We sell kitchen tools through supermarkets and online, and many of our customers have small kitchens with no room for an electric machine.
For them we want a hand-powered food chopper for onions, herbs, nuts and dips: a bowl with turning blades and a lid.

1. Volume: 500,000 a year.
2. It holds at least 500 ml of food below the lid with the blades in. The user can see how fine the cut is without opening it.
3. Closed, it is at most 155 mm wide over everything and 130 mm high. It weighs at most 350 g.
4. One hand steadies it and the other works it. One stroke, with at most 550 mm of hand travel, turns the blades at least 4.5 times. An empty stroke takes at most 12 N.
5. The blades don't run backwards while the hand returns.
6. It survives a 60 N jerk of the working hand, 100 N from the palm on top, and 10,000 strokes.
7. The lid goes on wherever the blades have stopped, and locks within 30 degrees of twist. With the lid off, the blades can't be driven.
8. Pieces of onion 40 mm across go in with the blades in place.
9. The blade parts come apart by hand for washing. Splashed juice stays out of the working parts. Everything that touches food meets EU 1935/2004.
10. Factory cost: at most €3.00, packed.
11. The maker is a housewares firm with its own toolroom, which builds moulds with straight slides but no lifters or unscrewing cores. It has presses for single, two-shot and insert moulding. Its suppliers do die casting, glass, turning, stamping, springs, cold heading, heat treatment, textiles, seals and fasteners.

# The design

## What the hand has to do

A 550 mm stroke must give 4.5 turns, so a cord drum could have a winding radius of at most 550 / (2π × 4.5) = 19 mm. The jerk of 60 N and the palm's 100 N size the parts. The stroke also tries to tip the bowl, so the foot must be wide.

| Drive | At the brief's limits | Verdict |
|---|---|---|
| Crank, 60 mm radius | 550 mm is 1.5 cranks, so it needs gears of just over 3:1; a 60 N jerk twists the lid with 3.6 N m | loses on parts and steadiness |
| Plunger on a steep screw, 40 mm stroke | 4.5 turns need a 9 mm lead; on a 12 mm screw that is 13 degrees, close to the friction angle | nearly binds |
| Cord on a sprung reel | 480 mm on a 14 mm radius gives 5.5 turns | chosen |

At 60 N the reel passes on 60 × 14 = 840 N mm.

## A clear bowl that leaves a simple mould

Glass 3 mm thick would weigh about 290 g for the bowl alone, so the bowl is plastic. Its bore is 122.6 mm at the rim, and it has 55 mm of depth below the lid's skirt. That is about 625 ml, or 600 ml after ribs and rotor.

The lid locks on three inward lugs. A thread would need an unscrewing core. The lugs stand 1 mm proud and slope at 45 degrees underneath, so the wall springs out and they strip off the core. That stretches the wall by up to 1 mm on a 61 mm radius, or 1.6%. SAN breaks not far above that, so I take clear ABS (MABS).

The same slope would let a hard lift spring the lid off, since the lugs overlap the skirt by only 0.7 mm. So a brim on the upper lid hangs 5 mm down round the bowl's rim, and two small ribs behind each lug stand 0.3 mm inside it. However hard the wall pushes out, about 0.4 mm of each lug stays in its groove. The wall then can't give the 0.4 mm that the detent needs, so the detent sits on a tongue cut free in the skirt. The tongue's root is 1.2 mm thick and bends at an estimated 15 MPa.

Six ribs, 2.6 mm deep, stop the food from circling. A pin on the floor centres the rotor, so no hole pierces the bowl.

## Turning one way only

A fixed drive would reverse the blades on every return. A bought roller clutch needs a hard steel shaft and takes a good part of €3. Two moulded pawls in a 12-tooth wheel do the job. Each pawl pin, at 15.5 mm radius, carries 840 / (2 × 15.5) = 27 N. If one pawl took it all, 54 N on a 2.5 mm lever and a section modulus of 12 mm³ would give 11 MPa; PP-GF30 breaks near 70 MPa. Nylon pawls run on an acetal wheel, since unlike plastics wear less.

The return spring is a 0.25 × 6 mm strip about 1,570 mm long. Its rate is 190,000 × 6 × 0.25³ / (12 × 1,570) = 0.95 N mm per radian, or 6 N mm a turn. With 3.5 turns of preload it gives 21 N mm at home and 53 N mm at full stroke, which is 1.5 to 3.8 N at the cord.

## Finding the rotor from above

The wheel ends in a pointed stub with six splines, which enters the rotor's socket by 9.8 mm. Both sets of splines are pointed, so they turn each other into line. Lifting the lid withdraws the stub, and the blades then have no drive.

## Two blades that fold together

One blade level would leave much of the 55 mm depth uncut, so two blades run 20 mm apart. Fixed opposite each other they would obstruct loading. The upper one therefore swivels through 180 degrees: it folds over the lower one, and in use a dog drives it from the opposite side. Beside the shaft's 28 mm grip disc, the narrowest place, there is then about 44 mm to the rib crests. A low ramped arm lifts food from the floor. It also clips the stack together, and pulls off by hand.

## Keeping juice out, and carrying the palm

A 14 × 2 mm O-ring sits in a gland 1.75 mm deep. Its 0.25 mm squeeze exceeds the journal's 0.1 mm play a side, so 0.15 mm is left when the stub is pushed sideways, less the tolerances of ring and gland, which must still be added up. The palm's load passes from the dome through a ring rib at 63 mm radius, straight onto the plate over the bowl's rim.

The reel turns on a post moulded in the dome. With the cord at the drum's far end, 60 N has an 18 mm lever; on a section modulus of 95 mm³ the post's root bears 11 MPa. ABS yields near 40 MPa.

## Materials and processes

At 500,000 a year every piece justifies a tool.

| Piece | Material | Process, and what it asks |
|---|---|---|
| Bowl | clear ABS | injection; low lugs, 2 degree taper, gate under the pin |
| Base ring | TPE | moulded into the bowl's foot, no glue |
| Upper lid, handle | ABS | injection; one side core each for the cord's way |
| Lower lid | ABS | injection; three slides for the lock grooves and detent tongues |
| Reel, ratchet wheel, blade shaft | acetal | injection; split slides on the reel, end slides on the shaft |
| Spring cover | PP-GF30 | injection; hollow pawl pins |
| Pawls (2) | PA6 | injection |
| Blade guide | PP | injection; flexible finger |
| Blade carriers (2) | PP-GF30 | moulded round the blades, locked through two holes |
| Blades (2), 0.6 mm | stainless 420 | stamped, hardened, ground to 15 degrees, passivated |
| Return spring, pawl springs (2) | stainless 301 | coiled, stress relieved |
| Eyelet | stainless 304 | cold headed, pierced, tumbled |

Bought: 1.6 mm polyester cord, the O-ring, and three ST2.9 × 9.5 stainless screws.

## Building the lid upside down

1. Draw the eyelet into the upper lid.
2. Wind nine turns of cord on the reel; add the spring and clip in its cover.
3. Lead the cord through the eyelet and put the reel on its post.
4. Add pawl springs, pawls and ratchet wheel. Each pawl keeps its spring on its peg.
5. Grease the O-ring, put it in the lower lid, close the lid and drive the screws.
6. Pull out 3.5 turns of cord for preload, knot it in the handle and trim it.
7. Slide both carriers on the shaft, click on the guide, and stand the rotor in the bowl.

## Check against the brief

| Need | Verdict |
|---|---|
| 500 ml, cut visible | met: about 600 ml, clear bowl |
| 155 × 130 mm | met: 138 mm over the handle, 115.5 mm high |
| 350 g | met: about 287 g |
| 4.5 turns in 550 mm | met: over 5 in 480 mm, even after the pawls take up a tooth |
| 12 N empty | to be tested: 53 / 14 = 3.8 N for the spring, about 2 N for the seal, plus rubbing at the eyelet |
| No backward running | to be tested: it relies on the seal's drag exceeding the pawls' |
| 60 N, 100 N | to be tested: the post and pawl pins have ample margin, but the handle (estimated at 16 MPa) and the knots need proof |
| 10,000 strokes | to be tested |
| Lid and lock | lock met: 17 degrees, and no drive with the lid off; lining up the splines in a full bowl, and a hard lift of one, to be tested |
| 40 mm pieces | met: about 44 mm with the blades folded |
| Washing, splashes | rotor met: the guide pulls off at an estimated 16 N; seal to be tested |
| EU 1935/2004 | open: only the bowl's ABS and the O-ring's grease are named as food grades; the other pieces that touch food need theirs specified, then migration is to be tested |
| €3.00 | not costed: pieces, assembly and packing must be priced before release; served by stripped lugs, moulded pawls, an unglued ring and only three screws |

Weak spots, all still open:

- The lower blade runs 12.5 mm above the floor and depends on the guide to bring food up. If trials leave coarse pieces under it, its carrier must hold it lower, above a guide with a shorter hub.
- The seal's drag may be only a little above the pawls' in the loosest gland. Both must be worked out; if they come too close, the gland must be shallower or the pawl springs softer.
- Under a hard lift each lug holds by only about 0.4 mm, on a slope. If it slipped, it would drop a bowl with knives in it. Before release, a hard lift of a full bowl must prove the brim and the lugs; should they slip, the ribs behind the lugs must stand closer to the brim.
- The lid is made for splashes, not for soaking. Weep notches outside the bowl let water drain. The buyer must be asked whether that will do.
- The cord pulls 100 mm above the worktop and the tread's radius is 55 mm, so a 12 N pull needs 22 N from the palm. A 60 N jerk needs about 110 N, or it tips; if the hand round the dome also holds back, say with 20 N at the cord's height, 40 × 100 / 55 = 73 N is enough. Before release, trials must show that users hold it down through their hardest strokes; otherwise the foot must be wider or the cord lower.

design.py (build123d, millimetres) builds the pieces and their assembly, and ends with product, the parts list, where each made piece names the folder of its shop programs. Its other words: bodies: what moves as one, the first standing still; joins: how the copies of a body hold; joints: a tree, each at 0 in the pose drawn; after: joints that move first; holds_by: the pair that keeps a setting, or hand, or load; lifts_off: kept on by its weight, or free to be pulled out; flexible: thin and springy; stops: copies that meet at the end of a range; couples: gears, screws, belts and cables; followers: pushed along until they touch; springs: their two ends; cables: drawn only; order: each copy with the way it comes from, and how far; show: about six seconds of the product at work; comes_out: pulls right out; slack: loose by nature, but captive; in_place: wound, tied or threaded where it sits; yearly: how many are made in a year; spec: the ratings, loads, sizes and flows of such a product; turn: leaves its place by turning.

FILE: design.py
from math import acos, asin, cos, degrees, hypot, radians, sin, tan

from build123d import *


play, end_play, draft = 0.15, 0.5, 0.6  # running clearance a side; room along a stack of mouldings; least draft in degrees

# Bowl and base ring: heights from the worktop
bowl_d, bowl_h, bowl_wall, bowl_taper, rim_lip = 127, 74, 2.2, 2, 0.3
floor_z, floor_t = 4, 2.5
foot_r, foot_z, foot_lip = 58.3, 1.2, 1.3
ring_w = 3.5  # the ring is moulded into a groove in the foot
pad_d, pad_z, pin_d, pin_h = 17, 7.2, 6, 10
sprue_d = 3.5  # the gate's stub under the pin
ribs, rib_w, rib_depth, rib_top, flute_w, flute_depth = 6, 10, 2.6, 54.5, 7, 2
lugs, lug_at, lug_l, lug_h, lug_drop = 3, 60, 9, 2.5, 5.5
lug_rise, lug_ramp = 1, 45  # low and sloped underneath, so that the bowl strips off a core without lifters
stay_w, stay_h, stay_at = 1.5, 7, 3.5  # two ribs outside, behind each lug, meet the lid's brim before the lug can leave its groove
panel_w, panel_rise, witness = 13, 0.15, 0.1  # the faint panel round each lug, which centres the skirt, and round each groove of the lid
flare = 32  # slope of the sides of ribs and of the ends of lugs and grooves; the grooves' slides draw askew

# Lid: heights from the face that lies on the bowl's rim
lift = 23
lid_d, lid_wall, lid_round, lid_slope, lid_bore_r = 137, 2.2, 4, 21, 65.3
dome_r, dome_z = 29.5, 12
plate_r, plate_t, skirt_h, skirt_t = lid_bore_r - 2 * play, 2, 12, 3
lip_r = 63  # the screws draw the plate against a ring rib, which shuts the joint to splashes
brim_r, brim_t, brim_h = lid_bore_r + 0.2, 2, 5  # hangs round the bowl's rim and keeps its wall from springing out
skirt_r = bowl_d / 2 - bowl_wall - 2 * play
groove_at, groove_h, slide_w = 255, 3, 40  # bayonet grooves
mouth, mouth_lean = (-15.5, -2.4), 4.5  # the groove's open mouth, measured from its middle
entry, locked, detent_at = -6.5, 10.5, 4.8  # where the lug and the detent lie in the groove, degrees
detent_bite = 0.4  # the detent's tongue springs in so far as a lug passes
tongue_root, tongue_tip, tongue_slit = -7, 7.4, 0.8  # measured from the groove's middle
handle_at, handle_d, handle_span, handle_in, handle_out = 190, 11, 37.5, 33, 64
swell, swell_l = 2.2, 28  # the cord bar thickens toward the knot
hollow_w, hollow_roof = 4.2, 3  # the handle is cored from below and hides the knot
knot_webs, knot_web_t = (-14, -5, 5, 14), 2  # across the hollow, on both sides of the knot
screws, screw_r, screw_at, boss_d, boss_z = 3, 42, 60, 6, 4.6
screw_d, screw_l, pilot_d, clear_d, head_room = 2.9, 9.5, 2.3, 3.2, (6.2, 2.6)  # ST2.9 x 9.5 tapping screw, sunk in the plate
plate_ribs, rib_t, drains, weep_d = 6, 1.2, 6, 2.4

# Drive, inside the lid
wall = 1.8
post_r, post_bore_r, post_z, slot_w, slot_y, slot_funnel = 4.75, 3.3, 2.5, 1.8, -1.3, 2.5
journal_d, journal_play, bearing_z = 14, 0.1, (-1, 3.5)
seal_d, seal_room = 2, (1.75, 2.6)  # gland of a 14 x 2 O-ring, squeezed 12.5% and greased
splines, spline_w, spline_r, stub_tip_r, stub_z = 6, 2.2, (4.4, 6.4), 2, -11.8  # pointed at 45 degrees, in stub and socket
teeth, tooth_tip_r, tooth_root_r, tooth_mouth_r = 12, 20.5, 22.5, 23.3
tooth_lean, tooth_land, backlash = 3.4, 3, 2  # degrees; the driving flank draws the pawl in
pawls, pawl_r, pawl_t, pawl_pin_d, pawl_reach = 2, 15.5, 4, 5, 48
pawl_eye_r, pawl_back, pawl_lift, apron_t = 4, 12.5, 13, 1.2
ledge_w, ledge_l = 1.5, 12  # the apron runs on along the pawl's back, under the spring's long leg
wire_d, wire_r, wire_turns, wire_legs, wire_set = 0.4, 1.6, 2.5, (8, 16), 20  # the pawl's spring is wound 20 degrees further open
peg_d, peg_y, peg_shoulder, collar_r = 2.4, -6, (3.8, 1), 6.8  # the shoulder keeps the spring's coils down on the apron
keys, key_w, clip_w, clip_bite, slit_w = 2, 6, 5, 0.35, 1.2  # between reel and spring cover
strip_t, strip_w, coils, coil_r, coil_pitch = 0.25, 6, 18, 5.2, 0.92
hook_r, hook_l, preload_turns = 1.15, (0.7, 2), 3.5
barrel_r, flange_r, spool_w, guard_gap = 22, 17, 9.6, 0.6
guard_bay = 15  # the cord runs from any layer of the spool to the eyelet without touching the guard
cord_d, wound_r, cord_hole_d, stroke = 1.6, 14, 2.2, 480  # 5.5 turns a pull; the knot in the reel ends it
eyelet_d, eyelet_bore, eyelet_flange, eyelet_lip, eyelet_seat = 4.5, 2.5, (7, 1.2), 3, 20.5
eyelet_hole_d, crush_ribs, crush_w, eyelet_grip, eyelet_boss = 4.9, 6, 0.5, 0.06, 8.6  # only the crush ribs grip it; its knurl bites into them, and is drawn plain

# Rotor, standing on the bowl's pin, heights from the worktop
shaft_d, shaft_flats, sleeve_d, shaft_top = 14, 11.5, 20, 72
grip_d, grip_z, socket_d, socket_z = 28, 57.5, 17.5, 61.5
stack = (7.6, 16.5, 30, 48)  # guide, fixed carrier, swivel carrier, shoulder
dog_w, dog_h, fold = 5, 4.5, 180
snap_z, snap_h, snap_depth = 14.9, 1, 0.5
finger_w, finger_t, finger_z = 5, 1.4, 9.2  # the guide's spring finger
blade_z, blade_t, bevel = (19, 39), 0.6, 15
edge_centre, edge_r, edge_from, edge_to = (20, -27), 34, 20, 82  # the cutting edge's arc
tang_x, tang_y, anchor_d, anchors = (9, 22), (-6, 3.5), 2.5, ((12.5, -1.2), (19, -1.2))
arm_t, guide_r = 4, 52


def polar(r, angle):
    return r * cos(radians(angle)), r * sin(radians(angle))


def lean(height, angle=draft):
    return height * tan(radians(angle))


def wall_r(z):
    """Outside radius of the bowl at height z."""
    return bowl_d / 2 - lean(bowl_h - z, bowl_taper)


def bore_r(z):
    return wall_r(z) - bowl_wall


def cone_z(r, above=0):
    """Height at radius r of the lid's cone, or of a cone that lies `above` it."""
    return lid_round + (lid_round + above) / cos(radians(lid_slope)) + lean(lid_d / 2 - lid_round - r, lid_slope)


floor_top = floor_z + floor_t
lug_z = bowl_h - lug_drop - lug_h / 2
lug_r = bore_r(lug_z) - panel_rise - lug_rise
groove_r = lug_r - 4 * play
ring_r = foot_r - foot_lip
stay_r = brim_r - 2 * play
first_screw = handle_at + screw_at - groove_at
wheel_z = bearing_z[1]
pawl_z = wheel_z + plate_t + play
cover_z = pawl_z + pawl_t + 3 * play
spring_z = cover_z + plate_t + play
web_z = spring_z + strip_w + 2 * play
spool_z = web_z + wall
reel_top = spool_z + spool_w + wall
drum_r = wound_r - cord_d / 2
cord_z = cone_z(handle_in, handle_d / 2)
nose_r = handle_in - handle_d / 2
peg_x, wire_z = collar_r + wire_d / 2 + wire_r, pawl_z + apron_t + 0.7
wire_lean = degrees(asin((pawl_back - wire_d / 2 - peg_x - wire_r) / wire_legs[1]))
wire_angle, wire_pitch = 360 * wire_turns - wire_lean, wire_d + 0.1


def post_at(z):
    """Outside radius of the reel post at height z."""
    return post_r + lean(z - post_z)


def outline(*corners, on=Plane.XZ):
    """A closed sketch through corners (u, v) or (u, v, fillet radius)."""
    with BuildSketch() as sketch:
        Polygon(*[c[:2] for c in corners], align=None)
        for u, v, radius in (c for c in corners if len(c) == 3):
            fillet(sketch.vertices().sort_by_distance((u, v, 0))[0], radius)
    return on * sketch.sketch


def rib_section(z, width, depth):
    r = bore_r(z)
    root, crest = width / 2 + lean(0.8, flare), width / 2 - lean(depth, flare)
    return outline((r + 0.8, -root), (r + 0.8, root), (r - depth, crest, 1.5), (r - depth, -crest, 1.5), on=Plane.XY.offset(z))


def make_bowl():
    # Ribs, fluted from outside, stop the food from circling; the lugs lock the lid.
    inner = ring_r - ring_w
    with BuildPart() as rib:
        loft([rib_section(floor_top - 0.5, rib_w + 1, rib_depth), rib_section(rib_top - 1, rib_w, rib_depth), rib_section(rib_top, rib_w - 0.2, rib_depth - 0.9)], ruled=True)
    with BuildPart() as flute:
        for z, width in ((foot_z, flute_w + 1), (rib_top - floor_t, flute_w)):
            with BuildSketch(Plane.XY.offset(z)), Locations((wall_r(z), 0)):
                Ellipse(flute_depth, width / 2)
        loft()
    with BuildPart() as panel:
        turn = degrees(panel_w / bore_r(bowl_h))
        low, high = rib_top - 0.5, bowl_h - 1.2
        revolve(outline((bore_r(low) + 1, low), (bore_r(low) - panel_rise, low), (bore_r(high) - panel_rise, high), (bore_r(high) + 1, high + 0.5)).rotate(Axis.Z, -turn / 2), Axis.Z, turn)
    with BuildPart() as lug:
        for rise in (0, lug_rise + 0.6):
            low, top = lug_z - lean(rise - lug_rise + panel_rise + witness, lug_ramp), lug_z + lug_h + lean(rise - lug_rise, 10)
            with BuildSketch(Plane.YZ.offset(lug_r + rise)), Locations((0, (low + top) / 2)):
                SlotOverall(lug_l + 2 * lean(rise - lug_rise, flare), top - low)
        loft()
    with BuildPart() as stay:
        low, high, root = bowl_h - stay_h, bowl_h - 0.9, bowl_d / 2 - 1
        revolve(outline((root, low), (stay_r - lean(stay_h), low + 2.5), (stay_r, high, 0.5), (root, high)), Axis.Z)
        with BuildSketch(Plane.XY.offset(low)), Locations((root - 1, 0)):
            Rectangle(5, stay_w, align=(Align.MIN, Align.CENTER))
        extrude(amount=stay_h, taper=-draft, mode=Mode.INTERSECT)
    with BuildPart() as bowl:
        revolve(outline(
            (0, foot_z), (sprue_d / 2, foot_z), (sprue_d / 2 + 0.1, floor_z),
            (inner - foot_lip, floor_z, 0.5), (inner - foot_lip, foot_z), (inner, foot_z), (inner, floor_z),
            (ring_r, floor_z), (ring_r, foot_z), (foot_r - 0.4, foot_z), (foot_r, foot_z + 0.5), (foot_r, floor_z - 0.8), (wall_r(7), 7, 7),
            (wall_r(bowl_h - 3), bowl_h - 3), (bowl_d / 2 + rim_lip, bowl_h - 1), (bowl_d / 2 + rim_lip, bowl_h, 0.7),
            (bore_r(bowl_h) + 0.5, bowl_h), (bore_r(bowl_h - 1), bowl_h - 1), (bore_r(floor_top), floor_top, 3), (pad_d / 2 + 0.7, floor_top), (pad_d / 2, pad_z),
            (pin_d / 2, pad_z, 0.8), (pin_d / 2 - lean(pin_h), pad_z + pin_h, 0.8), (0, pad_z + pin_h)), Axis.Z)
        with PolarLocations(0, ribs):
            add(rib.part)
            add(flute.part, mode=Mode.SUBTRACT)
        with PolarLocations(0, lugs, lug_at):
            add(panel.part)
            add(lug.part)
        for side in (-stay_at, stay_at):
            with PolarLocations(0, lugs, lug_at + side):
                add(stay.part)
    return bowl.part


def make_base_ring():
    inner, outer = ring_r - ring_w, ring_r
    with BuildPart() as ring:
        revolve(outline((inner, floor_z), (inner, foot_z), (inner + 0.5, 0, 0.6), (outer - 1, 0, 0.6), (outer, foot_z), (outer, floor_z)), Axis.Z)
    return ring.part


def lid_section(inset):
    """Half section of cone and dome, `inset` under the outer face."""
    edge = lid_bore_r if inset else lid_d / 2 - lid_round + lid_round * sin(radians(lid_slope))
    with BuildSketch(Plane.XZ) as section:
        with Locations((0, dome_z)):
            Circle(dome_r - inset)
        Polygon((0, 0), (edge + lean(lid_round, 1.5) * bool(inset), 0), (edge, cone_z(edge, -inset)), (0, cone_z(0, -inset)), align=None)
        if not inset:
            with Locations((lid_d / 2 - lid_round, lid_round)):
                Circle(lid_round)
        Rectangle(lid_d, lid_d, align=Align.MIN, mode=Mode.INTERSECT)
    return section.sketch


def make_upper_lid():
    top, half = dome_z + dome_r, eyelet_boss / 2
    with BuildPart() as guard:  # a wall round the spool, with a bay for the eyelet, keeps slack cord in its groove
        floor = spool_z + end_play + 2 * play
        for grow, taper, mode in ((1, -draft, Mode.ADD), (0, draft, Mode.SUBTRACT)):
            with BuildSketch(Plane.XY.offset(floor)):
                Circle(flange_r + guard_gap + grow)
                Rectangle(eyelet_seat + lean(cord_z - floor) + grow, guard_bay + 2 * grow, align=(Align.MIN, Align.CENTER))
            extrude(amount=reel_top + 3 - floor, taper=taper, mode=mode)
    with BuildPart() as lip:  # its small weep notches lie between those of the plate
        revolve(outline((lip_r - 0.5, plate_t), (lip_r + 0.5, plate_t), (lip_r + rib_t / 2, cone_z(lip_r)), (lip_r - rib_t / 2, cone_z(lip_r))), Axis.Z)
        with Locations((0, 0, plate_t)), PolarLocations(lip_r, drains):
            Cylinder(weep_d / 2, 2 * rib_t, rotation=(0, 90, 0), mode=Mode.SUBTRACT)
    with BuildPart() as room:
        revolve(lid_section(lid_wall), Axis.Z)
        add(guard.part, mode=Mode.SUBTRACT)
        # reel post with thrust ribs, and the slot for the spring's inner hook, with a funnel that leads it in
        revolve(outline((post_bore_r, post_z), (post_r - 0.7, post_z), (post_r, post_z + 1), (post_at(top), top), (post_bore_r - lean(top - post_z), top)), Axis.Z, mode=Mode.SUBTRACT)
        with BuildSketch(Plane.XY.offset(reel_top + end_play)), PolarLocations(post_r + 1.5, 4, 45):
            Rectangle(4, rib_t)
        extrude(amount=top - reel_top, taper=-draft, mode=Mode.SUBTRACT)
        side = (slot_w / 2 + slot_funnel, post_z - 0.1), (slot_w / 2 + lean(web_z - post_z), post_z + slot_funnel), (slot_w / 2, web_z)
        extrude(outline(*[(slot_y + y, z) for y, z in side], *[(slot_y - y, z) for y, z in side[::-1]], on=Plane.YZ), post_r + 1, dir=(1, 0, 0))
        add(lip.part, mode=Mode.SUBTRACT)
        # screw bosses and the eyelet's seat
        with BuildSketch(Plane.XY.offset(boss_z)), PolarLocations(screw_r, screws, screw_at):
            Circle(boss_d / 2)
        with BuildSketch(Plane.XY.offset(boss_z + 2)), PolarLocations(screw_r, screws, screw_at):
            Rectangle(2 * boss_d, rib_t - 0.2)
        extrude(amount=cone_z(screw_r - boss_d), taper=-draft, mode=Mode.SUBTRACT)
        with BuildSketch(Plane.XY.offset(boss_z)), PolarLocations(screw_r, screws, screw_at):
            Circle(pilot_d / 2 + lean(screw_l / 2))
        extrude(amount=cone_z(screw_r + pilot_d / 2, -lid_wall) - boss_z + 0.4, taper=draft)
        with BuildSketch(Plane.XY.offset(cord_z - half)), Locations((eyelet_seat + 4.5, 0)):
            Rectangle(8, eyelet_boss)
        extrude(amount=10, taper=-draft, mode=Mode.SUBTRACT)
    with BuildPart() as pad:  # the handle rests against it
        extrude(outline((-half - 0.5, cord_z - 5), (half + 0.5, cord_z - 5), (half, cord_z + half, 4), (-half, cord_z + half, 4), on=Plane.YZ.offset(eyelet_seat)), 10, dir=(1, 0, 0))
        revolve(outline((0, 0), (nose_r + lean(cord_z), 0), (nose_r - lean(top - cord_z), top), (0, top)).rotate(Axis.Z, 180), Axis.Z, mode=Mode.INTERSECT)
    with BuildPart() as lid:
        revolve(lid_section(0), Axis.Z)
        revolve(outline((brim_r + lean(brim_h), -brim_h, 0.4), (brim_r + brim_t, -brim_h, 0.8), (brim_r + brim_t + lean(brim_h), lid_round / 2), (brim_r - lean(lid_round / 2), lid_round / 2)), Axis.Z)
        add(pad.part)
        add(room.part, mode=Mode.SUBTRACT)
        with BuildSketch(Plane.YZ.offset(eyelet_seat - 1)), Locations((0, cord_z)):
            Circle(eyelet_hole_d / 2)
            with PolarLocations(eyelet_hole_d / 2, crush_ribs):
                Rectangle(1, crush_w, mode=Mode.SUBTRACT)
            Circle((eyelet_d - eyelet_grip) / 2)
        extrude(amount=nose_r - eyelet_seat + 2, mode=Mode.SUBTRACT)
    return lid.part


def make_lower_lid():
    # Each lug enters a groove's mouth; a clockwise twist takes it over the detent to the closed end.
    low, high = bearing_z
    bore, seal_r = journal_d / 2 + journal_play, journal_d / 2 + seal_room[0]
    foot = skirt_r - lean(skirt_h, bowl_taper)
    roof, sill = groove_h / 2 - lug_drop, -groove_h / 2 - lug_drop
    stop_x, stop_y = polar(lug_r, locked + degrees((lug_l / 2 - lean(1, flare) + 0.75) / lug_r))
    with BuildPart() as groove:
        for x in (stop_x - 1, skirt_r + 1):
            left, right, end = mouth[0] - lean(x - stop_x, flare), mouth[1] + lean(x - lug_r, flare), stop_y + lean(x - stop_x, flare)
            add(outline((left, -skirt_h - 1), (right, -skirt_h - 1), (right, sill, 2.5), (end, sill, 1.4), (end, roof, 1.4), (left + mouth_lean, roof, 2.5), on=Plane.YZ.offset(x)))
        loft()
        Cylinder(groove_r, 3 * skirt_h, mode=Mode.SUBTRACT)
        with Locations(polar(lug_r + detent_bite - 2.5, detent_at)):
            Cylinder(2.5, 3 * skirt_h, mode=Mode.SUBTRACT)
        turn = 2 * degrees(asin(slide_w / 2 / skirt_r))
        revolve(outline((foot - witness, -skirt_h), (foot + 1, -skirt_h), (skirt_r + 1, 0), (skirt_r - witness, 0)).rotate(Axis.Z, -turn / 2), Axis.Z, turn)
    with BuildPart() as slit:  # along the groove's roof and down past the detent, it frees a tongue that is rooted beside the mouth
        top = roof + 0.2
        for x in (skirt_r - skirt_t - 1, skirt_r + 1):
            more = lean(x - skirt_r + skirt_t + 1)
            near, far, start, under = tongue_tip - more, tongue_tip + tongue_slit + more, tongue_root - more, top - tongue_slit - more
            add(outline((near, -skirt_h - 1), (far, -skirt_h - 1), (far, top + more), (start, top + more, 0.3), (start, under, 0.3), (near, under), on=Plane.YZ.offset(x)))
        loft()
    (head_d, head_h), socket, rim = head_room, boss_d / 2 + play, boss_z + 1.2
    with BuildPart() as seat:
        revolve(outline((0, plate_t), (head_d / 2 + wall + 0.2, plate_t), (head_d / 2 + wall, rim, 0.5), (0, rim)), Axis.Z)
    with BuildPart() as screw_room:
        revolve(outline((0, 0), (head_d / 2 + 0.1, 0), (head_d / 2, head_h, 0.3), (clear_d / 2, head_h), (clear_d / 2, boss_z), (socket, boss_z), (socket + 0.4, rim), (0, rim)), Axis.Z)
    with BuildPart() as lid:
        revolve(outline(
            (bore, low), (seal_r + wall, low, 0.4), (seal_r + wall, 0, 0.5), (skirt_r - skirt_t, 0, 1), (skirt_r - skirt_t + lean(skirt_h), -skirt_h, 0.5),
            (foot, -skirt_h, 1), (skirt_r, 0), (plate_r, 0), (plate_r, plate_t), (seal_r + wall, plate_t, 0.5), (seal_r + wall, high),
            (seal_r + lean(0.8, 20), high), (seal_r, high - 0.8), (seal_r, high - seal_room[1]), (bore, high - seal_room[1])), Axis.Z)
        with PolarLocations(0, lugs):
            add(groove.part, mode=Mode.SUBTRACT)
            add(slit.part, mode=Mode.SUBTRACT)
        # stiffening ribs, drain notches outside the bowl, and screw seats, whose sockets locate the upper lid's bosses
        with BuildSketch(Plane.XY.offset(plate_t)), PolarLocations(screw_r, plate_ribs, first_screw + 30):
            Rectangle(30, rib_t)
        extrude(amount=3, taper=1)
        with BuildSketch(), PolarLocations(plate_r, drains, 30):
            Circle(weep_d / 2)
        extrude(amount=plate_t, mode=Mode.SUBTRACT)
        with PolarLocations(screw_r, screws, first_screw):
            add(seat.part)
            add(screw_room.part, mode=Mode.SUBTRACT)
    return lid.part


def handle_stations():
    """Middle, heading and swell of the bar along half of the loop and a run-out, draped on the lid's cone: grip bar, round end, cord bar."""
    end, end_r = Vector(polar((handle_in + handle_out) / 2, handle_span)), (handle_out - handle_in) / 2
    spots = [Vector(polar(handle_out, handle_span * k / 4)) for k in range(-1, 4)]
    spots += [end + Vector(polar(end_r, handle_span + 180 * k / 8)) for k in range(8)]
    spots += [Vector(polar(handle_in, handle_span * k / 3)) for k in range(3, -3, -1)]
    path = Edge.make_spline([Vector(p.X, p.Y, cone_z(p.length, handle_d / 2)) for p in spots])
    for k in range(31):
        at = path @ (k / 30)
        more = swell * cos(radians(90 * min((at - Vector(handle_in, 0, cord_z)).length / swell_l, 1))) ** 2
        yield at + Vector(at.X, at.Y).normalized() * more / 2 - Vector(0, 0, lean(more / 2, lid_slope)), path % (k / 30), more


def handle_hollow(grow=0):
    """The arched groove under the loop, or a room `grow` larger."""
    half, roof = hollow_w / 2 + grow, handle_d / 2 - hollow_roof + grow
    with BuildPart() as hollow:
        for at, along, _ in handle_stations():
            upright = Plane(at, x_dir=Vector(0, 0, 1).cross(along), z_dir=(along.X, along.Y, 0))
            add(outline((-half - 0.2, -handle_d), (half + 0.2, -handle_d), (half, roof, half - 0.3), (-half, roof, half - 0.3), on=upright))
        loft()
        split(bisect_by=Plane.ZX)
        mirror(about=Plane.XZ)
    return hollow.part


def make_handle():
    with BuildPart() as hollow:
        add(handle_hollow())
        with BuildSketch(), Locations(*[(handle_in, y) for y in knot_webs]):
            Rectangle(2 * handle_d, knot_web_t - 2 * lean(cord_z))
        extrude(amount=cord_z + handle_d, taper=-draft, mode=Mode.SUBTRACT)
    with BuildPart() as handle:
        for at, along, more in handle_stations():
            with BuildSketch(Plane(at, x_dir=along.cross(along.cross(Vector(0, 0, 1))), z_dir=along)):
                Ellipse((handle_d + more) / 2, handle_d / 2, rotation=90 - lid_slope)
        loft()
        split(bisect_by=Plane.ZX)
        mirror(about=Plane.XZ)
        add(hollow.part, mode=Mode.SUBTRACT)
        with BuildSketch(Plane.YZ.offset(handle_in)), Locations((0, cord_z)):
            Circle(cord_hole_d / 2)
        extrude(amount=-handle_d, mode=Mode.SUBTRACT)
    return handle.part


def make_eyelet():
    # Its flange lies inside the dome and takes the cord's drag; the cord runs in over a wide bell mouth
    r, bore, length, (flange_d, flange_t) = eyelet_d / 2, eyelet_bore / 2, nose_r - eyelet_seat - 0.5, eyelet_flange
    throat = eyelet_lip * sin(radians(60)) - flange_t
    with BuildPart() as eyelet:
        with BuildSketch(Plane.XZ):
            with BuildLine():
                mouth = JernArc((bore, throat), (0, -1), eyelet_lip, 60)
                Polyline(mouth @ 1, (flange_d / 2, -flange_t), (flange_d / 2, 0), (r, 0), (r, length), (bore, length), (bore, throat))
            make_face()
            for corner, radius in (((flange_d / 2, -flange_t), 0.4), ((r, length), 0.25), ((bore, length), 0.7)):
                fillet(vertices().sort_by_distance((*corner, 0))[0], radius)
        revolve(axis=Axis.Z)
    return eyelet.part

def make_reel():
    # Cord groove above, spring barrel below, and weep holes in the web between them
    outer, hub, top = barrel_r + wall, post_at(web_z) + play, spool_z + spool_w
    rise, slit_y = reel_top - spool_z, (slot_w + slit_w) / 2 + clip_w - slot_y
    start, end = (degrees(asin(y / barrel_r)) for y in (-slot_y, slit_y))
    with BuildPart() as barb:
        revolve(outline((barrel_r + 0.2, cover_z), (barrel_r + 0.2, cover_z + 1), (barrel_r - play - clip_bite, cover_z + 0.7)).rotate(Axis.Z, start), Axis.Z, end - start)
    with BuildPart() as reel:
        revolve(outline(
            (hub, web_z), (barrel_r, web_z, 0.2), (barrel_r + lean(web_z - cover_z), cover_z), (outer, cover_z), (outer, spool_z - 0.2, 0.5),
            (drum_r, spool_z, 0.4), (drum_r, top, 0.4), (flange_r, top + 0.1, 0.5), (flange_r, reel_top), (drum_r - wall + lean(rise), reel_top), (drum_r - wall, spool_z, 0.5),
            (hub + wall + 0.2, spool_z, 0.5), (hub + wall + 0.2 - lean(rise), reel_top), (post_at(reel_top) + play, reel_top)), Axis.Z)
        with BuildSketch(Plane.XY.offset(cover_z)), PolarLocations(barrel_r + 1, keys, 90):
            Rectangle(4, key_w + 2 * play)
        extrude(amount=plate_t, mode=Mode.SUBTRACT)
        # two barbed clips hold the cover; the wider slot beside either takes the spring's outer hook
        with PolarLocations(0, keys):
            add(barb.part)
        with BuildSketch(Plane.XY.offset(web_z - play)), PolarLocations(barrel_r, keys):
            for y, width in ((-slot_y, slot_w), (slit_y, slit_w)):
                with Locations((0, y)):
                    Rectangle(8, width)
        extrude(amount=cover_z - web_z, taper=-draft, mode=Mode.SUBTRACT)
        with BuildSketch(Plane.XY.offset(web_z)), PolarLocations((hub + drum_r) / 2, 2, 90):
            Circle(weep_d / 2)
        extrude(amount=wall, mode=Mode.SUBTRACT)
        # the knot's hole faces the eyelet at full stroke
        with BuildSketch(Plane.YZ.offset(wall + 1 - drum_r)), Locations((0, spool_z + 2)):
            Circle(cord_hole_d / 2)
        extrude(amount=-wall - 2, mode=Mode.SUBTRACT)
    return reel.part


def spring_radii():
    """Centre-line radius of each half turn, from the post outward."""
    return [coil_r + k * coil_pitch / 2 for k in range(2 * coils + 1)]


def make_return_spring():
    # A spiral strip with a hook at each end, which pulling winds tighter
    radii = spring_radii()
    ends = [(coil_r - 2 * hook_r, 0), (coil_r, 0), *[(k % 2 * coil_pitch / 2 - (-1) ** k * r, 0) for k, r in enumerate(radii)], (-radii[-1] - 2 * hook_r, 0)]
    with BuildPart() as spring:
        with BuildSketch():
            with BuildLine():
                line = Line((ends[0][0], hook_l[0]), ends[0])
                for end in ends[1:]:
                    line = TangentArc(line @ 1, end, tangent=line % 1)
                Line(ends[-1], (ends[-1][0], hook_l[1]))
                offset(amount=strip_t / 2, kind=Kind.INTERSECTION)
            make_face()
        extrude(amount=strip_w)
    return spring.part

def make_spring_cover():
    # Keyed and clipped in the barrel's mouth; carries the pawls and their springs
    rim, top = barrel_r - play, cover_z + plate_t
    step = rim - clip_bite - play
    with BuildPart() as cover:
        revolve(outline((0, cover_z), (step, cover_z), (step, cover_z + 0.75), (rim, cover_z + 0.95), (rim, top), (0, top)), Axis.Z)
        with BuildSketch(Plane.XY.offset(cover_z)), PolarLocations(barrel_r, keys, 90):
            Rectangle(2 * wall - 0.4, key_w)
        extrude(amount=plate_t)
        for place, d, end in (((pawl_r, 0), pawl_pin_d, pawl_z + play), ((peg_x, peg_y), peg_d, pawl_z + apron_t + play)):
            with BuildSketch(Plane.XY.offset(cover_z)), PolarLocations(0, pawls), Locations(place):
                Circle(d / 2)
            extrude(amount=end - cover_z, taper=draft)
        with BuildSketch(Plane.XY.offset(cover_z)), PolarLocations(0, pawls), Locations((peg_x, peg_y)):
            Circle(peg_shoulder[0] / 2)
        extrude(amount=-peg_shoulder[1])
        with BuildSketch(Plane.XY.offset(cover_z + plate_t)), PolarLocations(pawl_r, pawls):
            Circle(pawl_pin_d / 5)
        extrude(amount=-plate_t - pawl_t / 2, taper=1, mode=Mode.SUBTRACT)
        with BuildSketch(Plane.XY.offset(cover_z)):
            Circle(collar_r)
        extrude(amount=wheel_z + plate_t - cover_z, taper=draft)
        Cylinder(post_at(cover_z) + play, 4 * cover_z, mode=Mode.SUBTRACT)
    return cover.part


def make_pawl():
    # Its nose pushes the ratchet wheel, and its spring presses on its straight back. The apron keeps the spring on its peg,
    # and meets the cover's collar, so that the nose stays inside the wheel's lead-in
    nose, heel = polar(tooth_root_r - 0.2, pawl_reach), polar(tooth_tip_r - 0.3, pawl_reach + tooth_lean + 0.3)
    peg = Vector(peg_x - pawl_r, peg_y)
    with BuildPart() as pawl:
        with BuildSketch():
            with Locations((-pawl_r, 0)):
                add(outline((pawl_back, 0), (pawl_r + pawl_eye_r - 0.1, 0), (*nose, 0.25), (pawl_back, heel[1], 0.5), on=Plane.XY))
            Circle(pawl_eye_r)
        extrude(amount=pawl_t)
        with BuildSketch():
            SlotCenterPoint(peg / 2, peg, 2 * (hypot(peg_x, peg_y) - collar_r))
            with Locations((pawl_back - pawl_r, 0)):
                Rectangle(2 * ledge_w, ledge_l, align=(Align.CENTER, Align.MIN))
        extrude(amount=apron_t)
        Hole(pawl_pin_d / 2 + play)
    return pawl.part


def pawl_spring_tips():
    """The leg on the collar and the leg on the pawl, from the foot of the coil's axis."""
    leaves = Vector(polar(wire_r, -wire_lean))
    return Vector(-wire_r, wire_legs[0], wire_pitch * wire_angle / 360), leaves + Vector(polar(wire_legs[1], 90 - wire_lean))


def make_pawl_spring():
    # A torsion spring on a peg of the cover, its coils drawn as a ring. It is wound left-handed, so that
    # the long leg leaves the lowest coil and leans onto the pawl's ledge
    short, long = pawl_spring_tips()
    with BuildPart() as spring:
        revolve(outline(*[(wire_r + u * wire_d / 2, z, wire_d / 2.2) for u, z in ((-1, -wire_d / 2), (1, -wire_d / 2), (1, short.Z + wire_d / 2), (-1, short.Z + wire_d / 2))]), Axis.Z)
        for tip, way, length in zip((short, long), ((0, -1), polar(-1, 90 - wire_lean)), wire_legs):
            with BuildSketch(Plane(tip, z_dir=way)):
                Circle(wire_d / 2 - 0.01)
            extrude(amount=length)
    return spring.part


def make_ratchet_wheel():
    # Inward teeth above, whose coned mouth draws the pawls in; the journal and the splined stub below
    floor, top, outer = wheel_z + plate_t, cover_z - 2 * play, tooth_mouth_r + 1.2
    neck, socket, (core, crest) = bearing_z[0] - 0.3, post_r + play, spline_r
    with BuildPart() as spline:  # its ridge carries on the cone of the tip
        foot = core - 1
        point = stub_z + foot - stub_tip_r + 0.2
        extrude(outline((0, point), (neck - point, neck), (point - neck, neck), on=Plane.YZ.offset(foot)), 2 * (crest - foot), dir=(1, 0, 1))
        with BuildSketch(Plane.XY.offset(neck)):
            Rectangle(crest + 0.05, spline_w + 0.1, align=(Align.MIN, Align.CENTER))
        extrude(amount=stub_z - neck, taper=draft, mode=Mode.INTERSECT)
    with BuildPart() as wheel:
        revolve(outline(
            (0, stub_z), (stub_tip_r, stub_z), (core - lean(neck - stub_z), stub_z + core - stub_tip_r), (core, neck), (journal_d / 2 - 0.35, neck), (journal_d / 2, neck + 0.8),
            (journal_d / 2, wheel_z), (outer - lean(top - wheel_z, 1), wheel_z, 0.8), (outer, top), (0, top)), Axis.Z)
        with PolarLocations(0, splines):
            add(spline.part)
        with BuildSketch(Plane.XY.offset(floor)):
            tooth = (tooth_root_r, 0), (tooth_tip_r, tooth_lean), (tooth_tip_r, tooth_lean + tooth_land)
            Polygon(*[polar(r, pawl_reach + backlash + k * 360 / teeth + a) for k in range(teeth) for r, a in tooth], align=None)
        extrude(amount=top - floor, mode=Mode.SUBTRACT)
        revolve(outline(
            (0, stub_z + 3), (core - wall - 0.2, stub_z + 3, 1), (core - wall, neck + 1), (4.1, neck + 2.5), (4.1, post_z - end_play), (socket, post_z - end_play),
            (socket, floor), (tooth_mouth_r + floor - top, floor), (tooth_mouth_r, top), (0, top)), Axis.Z, mode=Mode.SUBTRACT)
        with BuildSketch(Plane.XY.offset(wheel_z)), PolarLocations(tooth_tip_r - 0.5, drains, pawl_reach - 5):  # weep holes
            Circle(weep_d / 2)
        extrude(amount=plate_t, mode=Mode.SUBTRACT)
    return wheel.part


def make_blade_shaft():
    # Stands on the bowl's pin, and is open from end to end for rinsing. The socket's grooves open in vees,
    # which meet in ridges and turn the stub's splines into line
    r, shoulder = shaft_d / 2, stack[3]
    bore, bore_top = pin_d / 2 + play, pad_z + pin_h + 0.5
    core, crest, half = spline_r[0] + play, spline_r[1] + play, spline_w / 2 + play
    vee = lean(crest, 180 / splines) - half + 0.1
    with BuildPart() as socket:
        side = (half, socket_z), (half, shaft_top - vee), (half + vee, shaft_top)
        groove = extrude(outline(*side, *[(-y, z) for y, z in side[::-1]], on=Plane.YZ), crest, dir=(1, 0, 0), mode=Mode.PRIVATE)
        with PolarLocations(0, splines):
            add(groove)
        revolve(outline((0, socket_z), (core - 0.5, socket_z), (socket_d, socket_z + socket_d - core), (0, socket_z + socket_d - core)), Axis.Z, mode=Mode.INTERSECT)
    with BuildPart() as shaft:
        revolve(outline(
            (bore - lean(pin_h), bore_top), (bore, pad_z, 1), (r - 0.8, pad_z), (r, pad_z + 1.5), (r, snap_z - snap_depth),
            (r - snap_depth, snap_z), (r - snap_depth, snap_z + snap_h), (r, snap_z + snap_h + snap_depth), (r, shoulder),
            (sleeve_d / 2, shoulder + 0.05), (sleeve_d / 2, shoulder + 1.6, 0.5), (r, shoulder + wall), (r, grip_z - 1.3),
            (grip_d / 2, grip_z - 1.1, 0.8), (grip_d / 2, grip_z + 1.1, 0.8), (socket_d / 2, grip_z + 1.4, 1), (socket_d / 2, shaft_top, 0.6),
            (core + lean(shaft_top - socket_z), shaft_top), (core, socket_z), (core - lean(socket_z - bore_top, 1), bore_top + 2)), Axis.Z)
        add(socket.part, mode=Mode.SUBTRACT)
        with BuildSketch(Plane.XY.offset(pad_z)), GridLocations(0, shaft_flats + 4, 1, 2):
            Rectangle(shaft_d, 4)
        extrude(amount=stack[2] + end_play - pad_z, mode=Mode.SUBTRACT)
        with BuildSketch(Plane.XY.offset(shoulder + 0.5)):
            Circle(sleeve_d / 2)
            Circle(r - 1, mode=Mode.SUBTRACT)
            Rectangle(sleeve_d, dog_w, align=(Align.MIN, Align.CENTER), mode=Mode.INTERSECT)
        extrude(amount=-dog_h - 0.3)
    return shaft.part


def blade_outline():
    on_edge = lambda angle, r=edge_r: Vector(edge_centre) + Vector(polar(r, angle))
    (x0, x1), (y0, y1) = tang_x, tang_y
    with BuildSketch() as blank:
        with BuildLine():
            ThreePointArc(on_edge(edge_from), on_edge(45), on_edge(edge_to))
            Polyline(on_edge(edge_to), (x1 + 1.5, y1), (x0, y1), (x0, y0), (x1 + 1.5, y0))
            ThreePointArc((x1 + 1.5, y0), on_edge(48, edge_r - 9), on_edge(edge_from - 1, edge_r - 3))
            Line(on_edge(edge_from - 1, edge_r - 3), on_edge(edge_from))
        make_face()
        fillet([v for v in blank.vertices() if (Vector(v) - Vector(x1 + 1.5, y0)).length > 0.1], 0.8)
        with Locations(*anchors):
            Circle(anchor_d / 2, mode=Mode.SUBTRACT)
    return blank.sketch


def make_blade():
    # The convex edge leads and is ground from above
    land = blade_t / tan(radians(bevel))
    with BuildPart() as blade:
        extrude(blade_outline(), blade_t, dir=(0, 0, 1))
        wedge = outline((edge_r + land, -blade_t), (edge_r + land, 2 * blade_t), (edge_r - 2 * land, 2 * blade_t))
        add(Pos(edge_centre) * Solid.revolve(wedge.face(), 90, Axis.Z), mode=Mode.SUBTRACT)
    return blade.part


def sleeve(low, high, widest, narrowest, keyed):
    """A hub of the rotor's stack, drafted both ways from its widest outside and its narrowest bore."""
    with BuildSketch(Plane.XY.offset(widest)) as outside:
        Circle(sleeve_d / 2)
    with BuildSketch(Plane.XY.offset(narrowest)) as bore:
        Circle(shaft_d / 2 + play)
        if keyed:
            Rectangle(sleeve_d, shaft_flats + 2 * play, mode=Mode.INTERSECT)
    with BuildPart() as hub:
        for z in sorted({low, high} - {widest}):
            extrude(outside.sketch, z - widest, taper=draft)
        for z in (low, high):
            extrude(bore.sketch, z - narrowest, taper=-draft, mode=Mode.SUBTRACT)
    return hub.part


def carrier(level):
    """Hub and arm before the blade takes its room; the blade lies on z = 0. Level 0 is keyed, level 1 swivels."""
    low, high = (z - blade_z[level] for z in stack[level + 1:level + 3])
    (_, x1), (y0, y1) = tang_x, tang_y
    with BuildPart() as body:
        plan = outline((3, y0 - 1.5), (x1, y0 - 1.5, 1), (x1, y1 + 1.5, 1), (3, y1 + 1.5), on=Plane.XY)
        extrude(plan, (arm_t + blade_t) / 2, dir=(0, 0, 1), taper=3)
        extrude(plan, (arm_t - blade_t) / 2, dir=(0, 0, -1), taper=3)
        Cylinder(sleeve_d / 2 - 1, 2 * arm_t, mode=Mode.SUBTRACT)
        add(sleeve(low, high - end_play * level, 0, 0, keyed=not level))
        if level:  # the shaft's dog runs in this notch, so that one blade can be folded over the other
            with Locations((0, -dog_w / 2, high - dog_h - end_play)):
                Box(2 * sleeve_d, sleeve_d, dog_h, align=(Align.CENTER, Align.MIN, Align.MIN), mode=Mode.SUBTRACT)
    return body.part


def make_fixed_carrier():
    # Moulded round the lower blade's tang
    return carrier(0) - make_blade()


def make_swivel_carrier():
    # Moulded round the upper blade's tang
    return carrier(1) - make_blade()


def make_blade_guide():
    # Holds the carriers and lifts food from the floor. A spring finger with a ramp each way clicks into the shaft's groove,
    # so that a pull on the blunt arm takes the rotor apart for washing
    low, bore, crest, top = stack[0], shaft_d / 2 + play, shaft_d / 2 - snap_depth + 0.1, stack[1] - 0.2
    with BuildPart() as finger:
        revolve(outline(
            (bore + 0.1, finger_z - 0.5), (bore + finger_t + 0.2, finger_z - 0.5), (bore + finger_t, top), (bore, top),
            (crest, snap_z + 0.5), (crest, snap_z + 0.2), (bore, snap_z + 0.2 + crest - bore)), Axis.Z)
        with BuildSketch(Plane.XY.offset(low)), Locations((bore, 0)):
            Rectangle(bore, finger_w)
        extrude(amount=stack[1] - low, taper=1, mode=Mode.INTERSECT)
    with BuildPart() as guide:
        for y, width, height in ((sleeve_d / 2 - 3.5, 14, 4.5), (guide_r, 7, 3)):
            add(outline((-width / 2, low), (width / 2, low), (width / 2 - 0.1, low + height, 0.6), (0.1 - width / 2, low + 1), on=Plane.XZ.offset(-y)))
        loft()
        add(sleeve(low, stack[1], low, snap_z + 0.35, keyed=True))
        with BuildSketch(Plane.XY.offset(finger_z)), Locations((bore + 1, 0)):
            Rectangle(bore, finger_w + 2 * slit_w)
        extrude(amount=stack[1] - finger_z, taper=-1, mode=Mode.SUBTRACT)
        add(finger.part)
    return guide.part


def make_cord():
    with BuildPart() as cord:
        revolve(outline((drum_r, spool_z + 0.1, 0.7), (drum_r + cord_d, spool_z + 0.1, 0.7), (drum_r + cord_d, spool_z + spool_w - 0.1, 0.7), (drum_r, spool_z + spool_w - 0.1, 0.7)), Axis.Z)
    return cord.part


def make_o_ring():
    # Keeps splashes out of the drive; it stands in the lower lid, packed with food-grade grease
    with BuildPart() as ring:
        Torus((journal_d + seal_d) / 2, seal_d / 2)
    return ring.part


def make_screw():
    # Pan head, cross recess
    with BuildPart() as screw:
        revolve(outline((0, -screw_l), (0.3, -screw_l), (screw_d / 2, 2.3 - screw_l), (screw_d / 2, 0), (2.75, 0), (2.75, 2.4, 1), (0, 2.4)), Axis.Z)
        with BuildSketch(Plane.XY.offset(1)), PolarLocations(0, 2, angular_range=180):
            Rectangle(3, 0.7)
        extrude(amount=2, mode=Mode.SUBTRACT)
    return screw.part


lid_z = bowl_h + lift
lid = Pos(0, 0, lid_z)
drive = lid * Rot(0, 0, handle_at)
entry_turn, lock_turn = ((lug_at - groove_at - a) % (-360 / lugs) for a in (entry, locked))
rotor_at = (handle_at + entry_turn) % (360 / splines)  # the socket stands in line with the stub; at any other angle their points turn it there
rotor = Rot(0, 0, rotor_at)
swivel = rotor * Rot(0, 0, fold)
pawl_places = [drive * turn * Pos(pawl_r, 0, pawl_z) for turn in PolarLocations(0, pawls)]
peg_places = [drive * turn * Pos(peg_x, peg_y, wire_z) for turn in PolarLocations(0, pawls)]

if __name__ == "__main__":
    blade, pawl, pawl_spring, screw = make_blade(), make_pawl(), make_pawl_spring(), make_screw()
    assembly = Compound(children=[
        Pos() * make_bowl(),  # Bowl-1
        Pos() * make_base_ring(),  # Base ring-1
        drive * make_upper_lid(),  # Upper lid-1
        lid * Rot(0, 0, groove_at) * make_lower_lid(),  # Lower lid-1
        drive * make_handle(),  # Handle-1
        drive * Pos(eyelet_seat, 0, cord_z) * Rot(0, 90, 0) * make_eyelet(),  # Eyelet-1
        drive * make_reel(),  # Reel-1
        drive * make_cord(),  # Cord-1
        drive * Pos(0, 0, spring_z) * make_return_spring(),  # Return spring-1
        drive * make_spring_cover(),  # Spring cover-1
        *[place * pawl for place in pawl_places],  # Pawl
        *[place * pawl_spring for place in peg_places],  # Pawl spring
        drive * make_ratchet_wheel(),  # Ratchet wheel-1
        lid * Pos(0, 0, wheel_z - seal_room[1] + seal_d / 2) * make_o_ring(),  # O-ring-1
        *[drive * place * Pos(0, 0, head_room[1]) * Rot(180, 0, 0) * screw for place in PolarLocations(screw_r, screws, screw_at)],  # Screw
        rotor * make_blade_shaft(),  # Blade shaft-1
        rotor * make_blade_guide(),  # Blade guide-1
        rotor * Pos(0, 0, blade_z[0]) * make_fixed_carrier(),  # Fixed carrier-1
        swivel * Pos(0, 0, blade_z[1]) * make_swivel_carrier(),  # Swivel carrier-1
        rotor * Pos(0, 0, blade_z[0]) * blade,  # Blade-1
        swivel * Pos(0, 0, blade_z[1]) * blade,  # Blade-2
    ])


def spot(place, x, y, z):
    return list((place * Pos(x, y, z)).position)


up, down, out = [0, 0, 1], [0, 0, -1], [*polar(1, handle_at), 0]
back = [-v for v in out]
reel_turn = degrees(stroke / wound_r)
twist, spin, coast = lock_turn - entry_turn, 1080, 360 / teeth
screw_copies = [f"Screw-{k + 1}" for k in range(screws)]
leave = -degrees(acos(wound_r / eyelet_seat))


def tug(start):
    """One pull: the pawls take up their backlash and drive wheel and rotor, which coast on while the pawls click back."""
    turned = lambda angle: {"wheel": start + angle, "rotor": twist + start + angle}
    return [{"move": {"pull": radians(backlash) * wound_r}, "seconds": 0.1},
            {"move": {"pull": radians(spin) * wound_r, **turned(spin - backlash)}, "seconds": 1.1},
            {"move": {"pull": 0, **turned(spin + coast)}, "seconds": 1}]


product = {
    "name": "Pull-cord food chopper, 500 ml",
    "yearly": 500000,
    "pieces": {
        "Bowl": {"folder": "bowl", "material": "ABS", "finish": "clear"},  # the clear food grade, MABS, which lets the lugs strip where SAN would crack
        "Base ring": {"folder": "base_ring", "material": "TPE", "finish": "#303030 rubber"},
        "Upper lid": {"folder": "upper_lid", "material": "ABS", "finish": "#9bb5b1 plastic"},
        "Lower lid": {"folder": "lower_lid", "material": "ABS", "finish": "#262425 plastic"},
        "Handle": {"folder": "handle", "material": "ABS", "finish": "#262425 plastic"},
        "Eyelet": {"folder": "eyelet", "material": "stainless steel 304", "finish": "stainless steel"},
        "Reel": {"folder": "reel", "material": "acetal (POM)", "finish": "white plastic"},
        "Return spring": {"folder": "return_spring", "material": "stainless spring steel 301", "finish": "stainless steel", "flexible": True},
        "Spring cover": {"folder": "spring_cover", "material": "PP-GF30", "finish": "white plastic"},
        "Pawl": {"folder": "pawl", "material": "PA6", "finish": "white plastic"},
        "Pawl spring": {"folder": "pawl_spring", "material": "stainless spring steel 301", "finish": "stainless steel", "flexible": True},
        "Ratchet wheel": {"folder": "ratchet_wheel", "material": "acetal (POM)", "finish": "white plastic"},
        "Blade shaft": {"folder": "blade_shaft", "material": "acetal (POM)", "finish": "#555557 plastic"},
        "Blade guide": {"folder": "blade_guide", "material": "PP", "finish": "#555557 plastic"},
        "Fixed carrier": {"folder": "fixed_carrier", "material": "PP-GF30", "finish": "#555557 plastic"},
        "Swivel carrier": {"folder": "swivel_carrier", "material": "PP-GF30", "finish": "#555557 plastic"},
        "Blade": {"folder": "blade", "material": "stainless steel 420", "finish": "stainless steel"},
        "Cord": {"bought": "braided polyester cord 1.6 mm, 1000 long, trimmed to 600", "material": "fabric", "finish": "white fabric", "grams": 1},
        "O-ring": {"bought": "ORING 14x2", "material": "rubber NBR"},
        "Screw": {"bought": "TAPPING 2.9x9.5", "material": "stainless steel 304", "finish": "stainless steel"},
    },
    "bodies": {
        "bowl": ["Bowl-1", "Base ring-1"],
        "lid": ["Upper lid-1", "Lower lid-1", "Eyelet-1", "O-ring-1", "Return spring-1", *screw_copies],
        "handle": ["Handle-1"],
        "reel": ["Reel-1", "Cord-1", "Spring cover-1", "Pawl spring-1", "Pawl spring-2"],
        "pawl 1": ["Pawl-1"],
        "pawl 2": ["Pawl-2"],
        "wheel": ["Ratchet wheel-1"],
        "rotor": ["Blade shaft-1", "Blade guide-1", "Fixed carrier-1", "Blade-1"],
        "swivel": ["Swivel carrier-1", "Blade-2"],
    },
    "joins": [
        ["Base ring-1", "Bowl-1", "overmould"], ["Eyelet-1", "Upper lid-1", "press"], ["Spring cover-1", "Reel-1", "snap"],
        ["Cord-1", "Reel-1", "linked"],  # wound on, and knotted behind a hole in the reel and one in the handle; the knots are left out
        ["Blade guide-1", "Blade shaft-1", "snap"], ["Fixed carrier-1", "Blade-1", "overmould"], ["Swivel carrier-1", "Blade-2", "overmould"],
    ],
    "joints": [
        {"name": "lid", "type": "turn-slide", "on": "bowl", "moves": "lid", "at": [0, 0, lid_z], "axis": up,
         "range": {"slide": [-lift, 0], "turn": [lock_turn, 0]}, "after": {"lid.turn": entry_turn}, "comes_out": True, "lifts_off": True, "holds_by": ["Lower lid-1", "Bowl-1"]},
        # The handle has no guide: it hangs on the cord, can be pulled any way, and stops when the cord is all out
        {"name": "pull", "type": "slide", "on": "lid", "moves": "handle", "at": spot(drive, nose_r, 0, cord_z), "axis": out, "range": [0, stroke], "slack": True},
        # The cord limits the reel to 5.5 turns
        {"name": "reel", "type": "hinge", "on": "lid", "moves": "reel", "at": [0, 0, lid_z + web_z], "axis": up},
        *[{"name": f"pawl {k + 1}", "type": "hinge", "on": "reel", "moves": f"pawl {k + 1}", "at": spot(place, 0, 0, pawl_t / 2), "axis": up, "range": [0, pawl_lift]} for k, place in enumerate(pawl_places)],
        {"name": "wheel", "type": "hinge", "on": "lid", "moves": "wheel", "at": [0, 0, lid_z], "axis": up},
        {"name": "rotor", "type": "hinge", "on": "bowl", "moves": "rotor", "at": [0, 0, pad_z + pin_h / 2], "axis": up, "lifts_off": True},
        {"name": "swivel", "type": "hinge", "on": "rotor", "moves": "swivel", "at": [0, 0, blade_z[1]], "axis": up, "range": [0, fold]},
    ],
    "stops": [
        {"joint": "pull", "at": 0, "between": ["Handle-1", "Upper lid-1"]},
        {"joint": "lid.slide", "at": -lift, "between": ["Lower lid-1", "Bowl-1"]},
        *[{"joint": f"pawl {k}", "at": 0, "between": [f"Pawl-{k}", "Spring cover-1"]} for k in (1, 2)],
        *[{"joint": "swivel", "at": a, "between": ["Swivel carrier-1", "Blade shaft-1"]} for a in (0, fold)],
    ],
    "couples": [
        {"follows": "reel", "drive": "pull", "ratio": reel_turn / stroke, "cable": True},
    ],
    "followers": [{"joint": f"pawl {k}", "between": [f"Pawl-{k}", "Ratchet wheel-1"], "toward": -1} for k in (1, 2)],
    "springs": [
        {"copy": "Return spring-1", "from": ["lid", spot(drive, coil_r - 2 * hook_r, 0, spring_z + strip_w / 2)],
         "to": ["reel", spot(drive, -spring_radii()[-1] - 2 * hook_r, 0, spring_z + strip_w / 2)]},
        *[{"copy": f"Pawl spring-{k}", "from": ["reel", spot(place, *pawl_spring_tips()[0])], "to": [f"pawl {k}", spot(place, *pawl_spring_tips()[1])]}
          for k, place in enumerate(peg_places, 1)],
    ],

    "cables": [{"d": cord_d, "finish": "white fabric", "through": [
        ["reel", spot(drive, *polar(wound_r, leave), cord_z), [*polar(1, handle_at + leave + 90), 0]],
        ["lid", spot(drive, eyelet_seat, 0, cord_z), out], ["handle", spot(drive, handle_in, 0, cord_z), out]]}],
    "order": [
        {"put": ["Bowl-1"]},
        {"put": ["Base ring-1"], "in_place": "poured"},
        {"group": "upper knife", "steps": [{"put": ["Blade-2"]}, {"put": ["Swivel carrier-1"], "from": up, "travel": 20}]},
        {"group": "lower knife", "steps": [{"put": ["Blade-1"]}, {"put": ["Fixed carrier-1"], "from": up, "travel": 20}]},
        {"group": "rotor", "steps": [
            {"put": ["Blade shaft-1"]},
            {"put": ["@upper knife"], "from": down, "travel": 50},
            {"put": ["@lower knife"], "from": down, "travel": 30},
            {"put": ["Blade guide-1"], "from": down, "travel": 15}]},
        {"put": ["@rotor"], "from": up, "travel": 75},
        {"group": "reel", "steps": [
            {"put": ["Reel-1"]},
            {"put": ["Cord-1"], "in_place": "wound"},
            {"put": ["Return spring-1"], "from": down, "travel": 15},
            {"put": ["Spring cover-1"], "from": down, "travel": 10}]},
        {"group": "plate", "steps": [{"put": ["Lower lid-1"]}, {"put": ["O-ring-1"], "from": up, "travel": 10}]},
        {"group": "lid", "steps": [
            {"put": ["Upper lid-1"]},
            {"put": ["Eyelet-1"], "path": [[10 * v for v in back], [0, 0, -35]]},  # drawn home from outside, on a headed wire
            # The reel carries the cord for stroke and preload, 9 turns. Its tail is led through the eyelet while the dome
            # is still empty, and drawn in as the reel goes on the post with its spring slack.
            {"put": ["@reel"], "from": down, "travel": 40},
            {"put": ["Pawl spring-1", "Pawl spring-2"], "from": down, "travel": 15},
            {"put": ["Pawl-1", "Pawl-2"], "from": down, "travel": 15},
            {"put": ["Ratchet wheel-1"], "from": down, "travel": 15},
            {"put": ["@plate"], "from": down, "travel": 20},
            {"put": screw_copies, "from": down, "travel": 25},
            # Pulling out 3.5 turns of cord preloads the spring; the cord is clamped at the eyelet, knotted in the handle and trimmed.
            {"put": ["Handle-1"], "from": out, "travel": 50}]},
        {"put": ["@lid"], "from": up, "travel": 30},
    ],
    "spec": {"size": [138, 137, None], "grams": 287,
             "work": [{"drive": "pull", "by": "arm", "out": "reel", "travel": reel_turn, "newtons": 600}],
             "loads": [{"joint": "pull", "newtons": 60}, {"on": "Upper lid-1", "newtons": 100, "way": down, "at": [0, 0, lid_z + dome_z + dome_r]}]},
    "show": [
        {"move": {"lid.turn": entry_turn}, "seconds": 0.6},
        {"move": {"lid.slide": -lift}, "seconds": 0.6},
        {"move": {"lid.turn": lock_turn, "rotor": twist}, "seconds": 0.5},
        *tug(0), *tug(spin + coast),
    ],
}
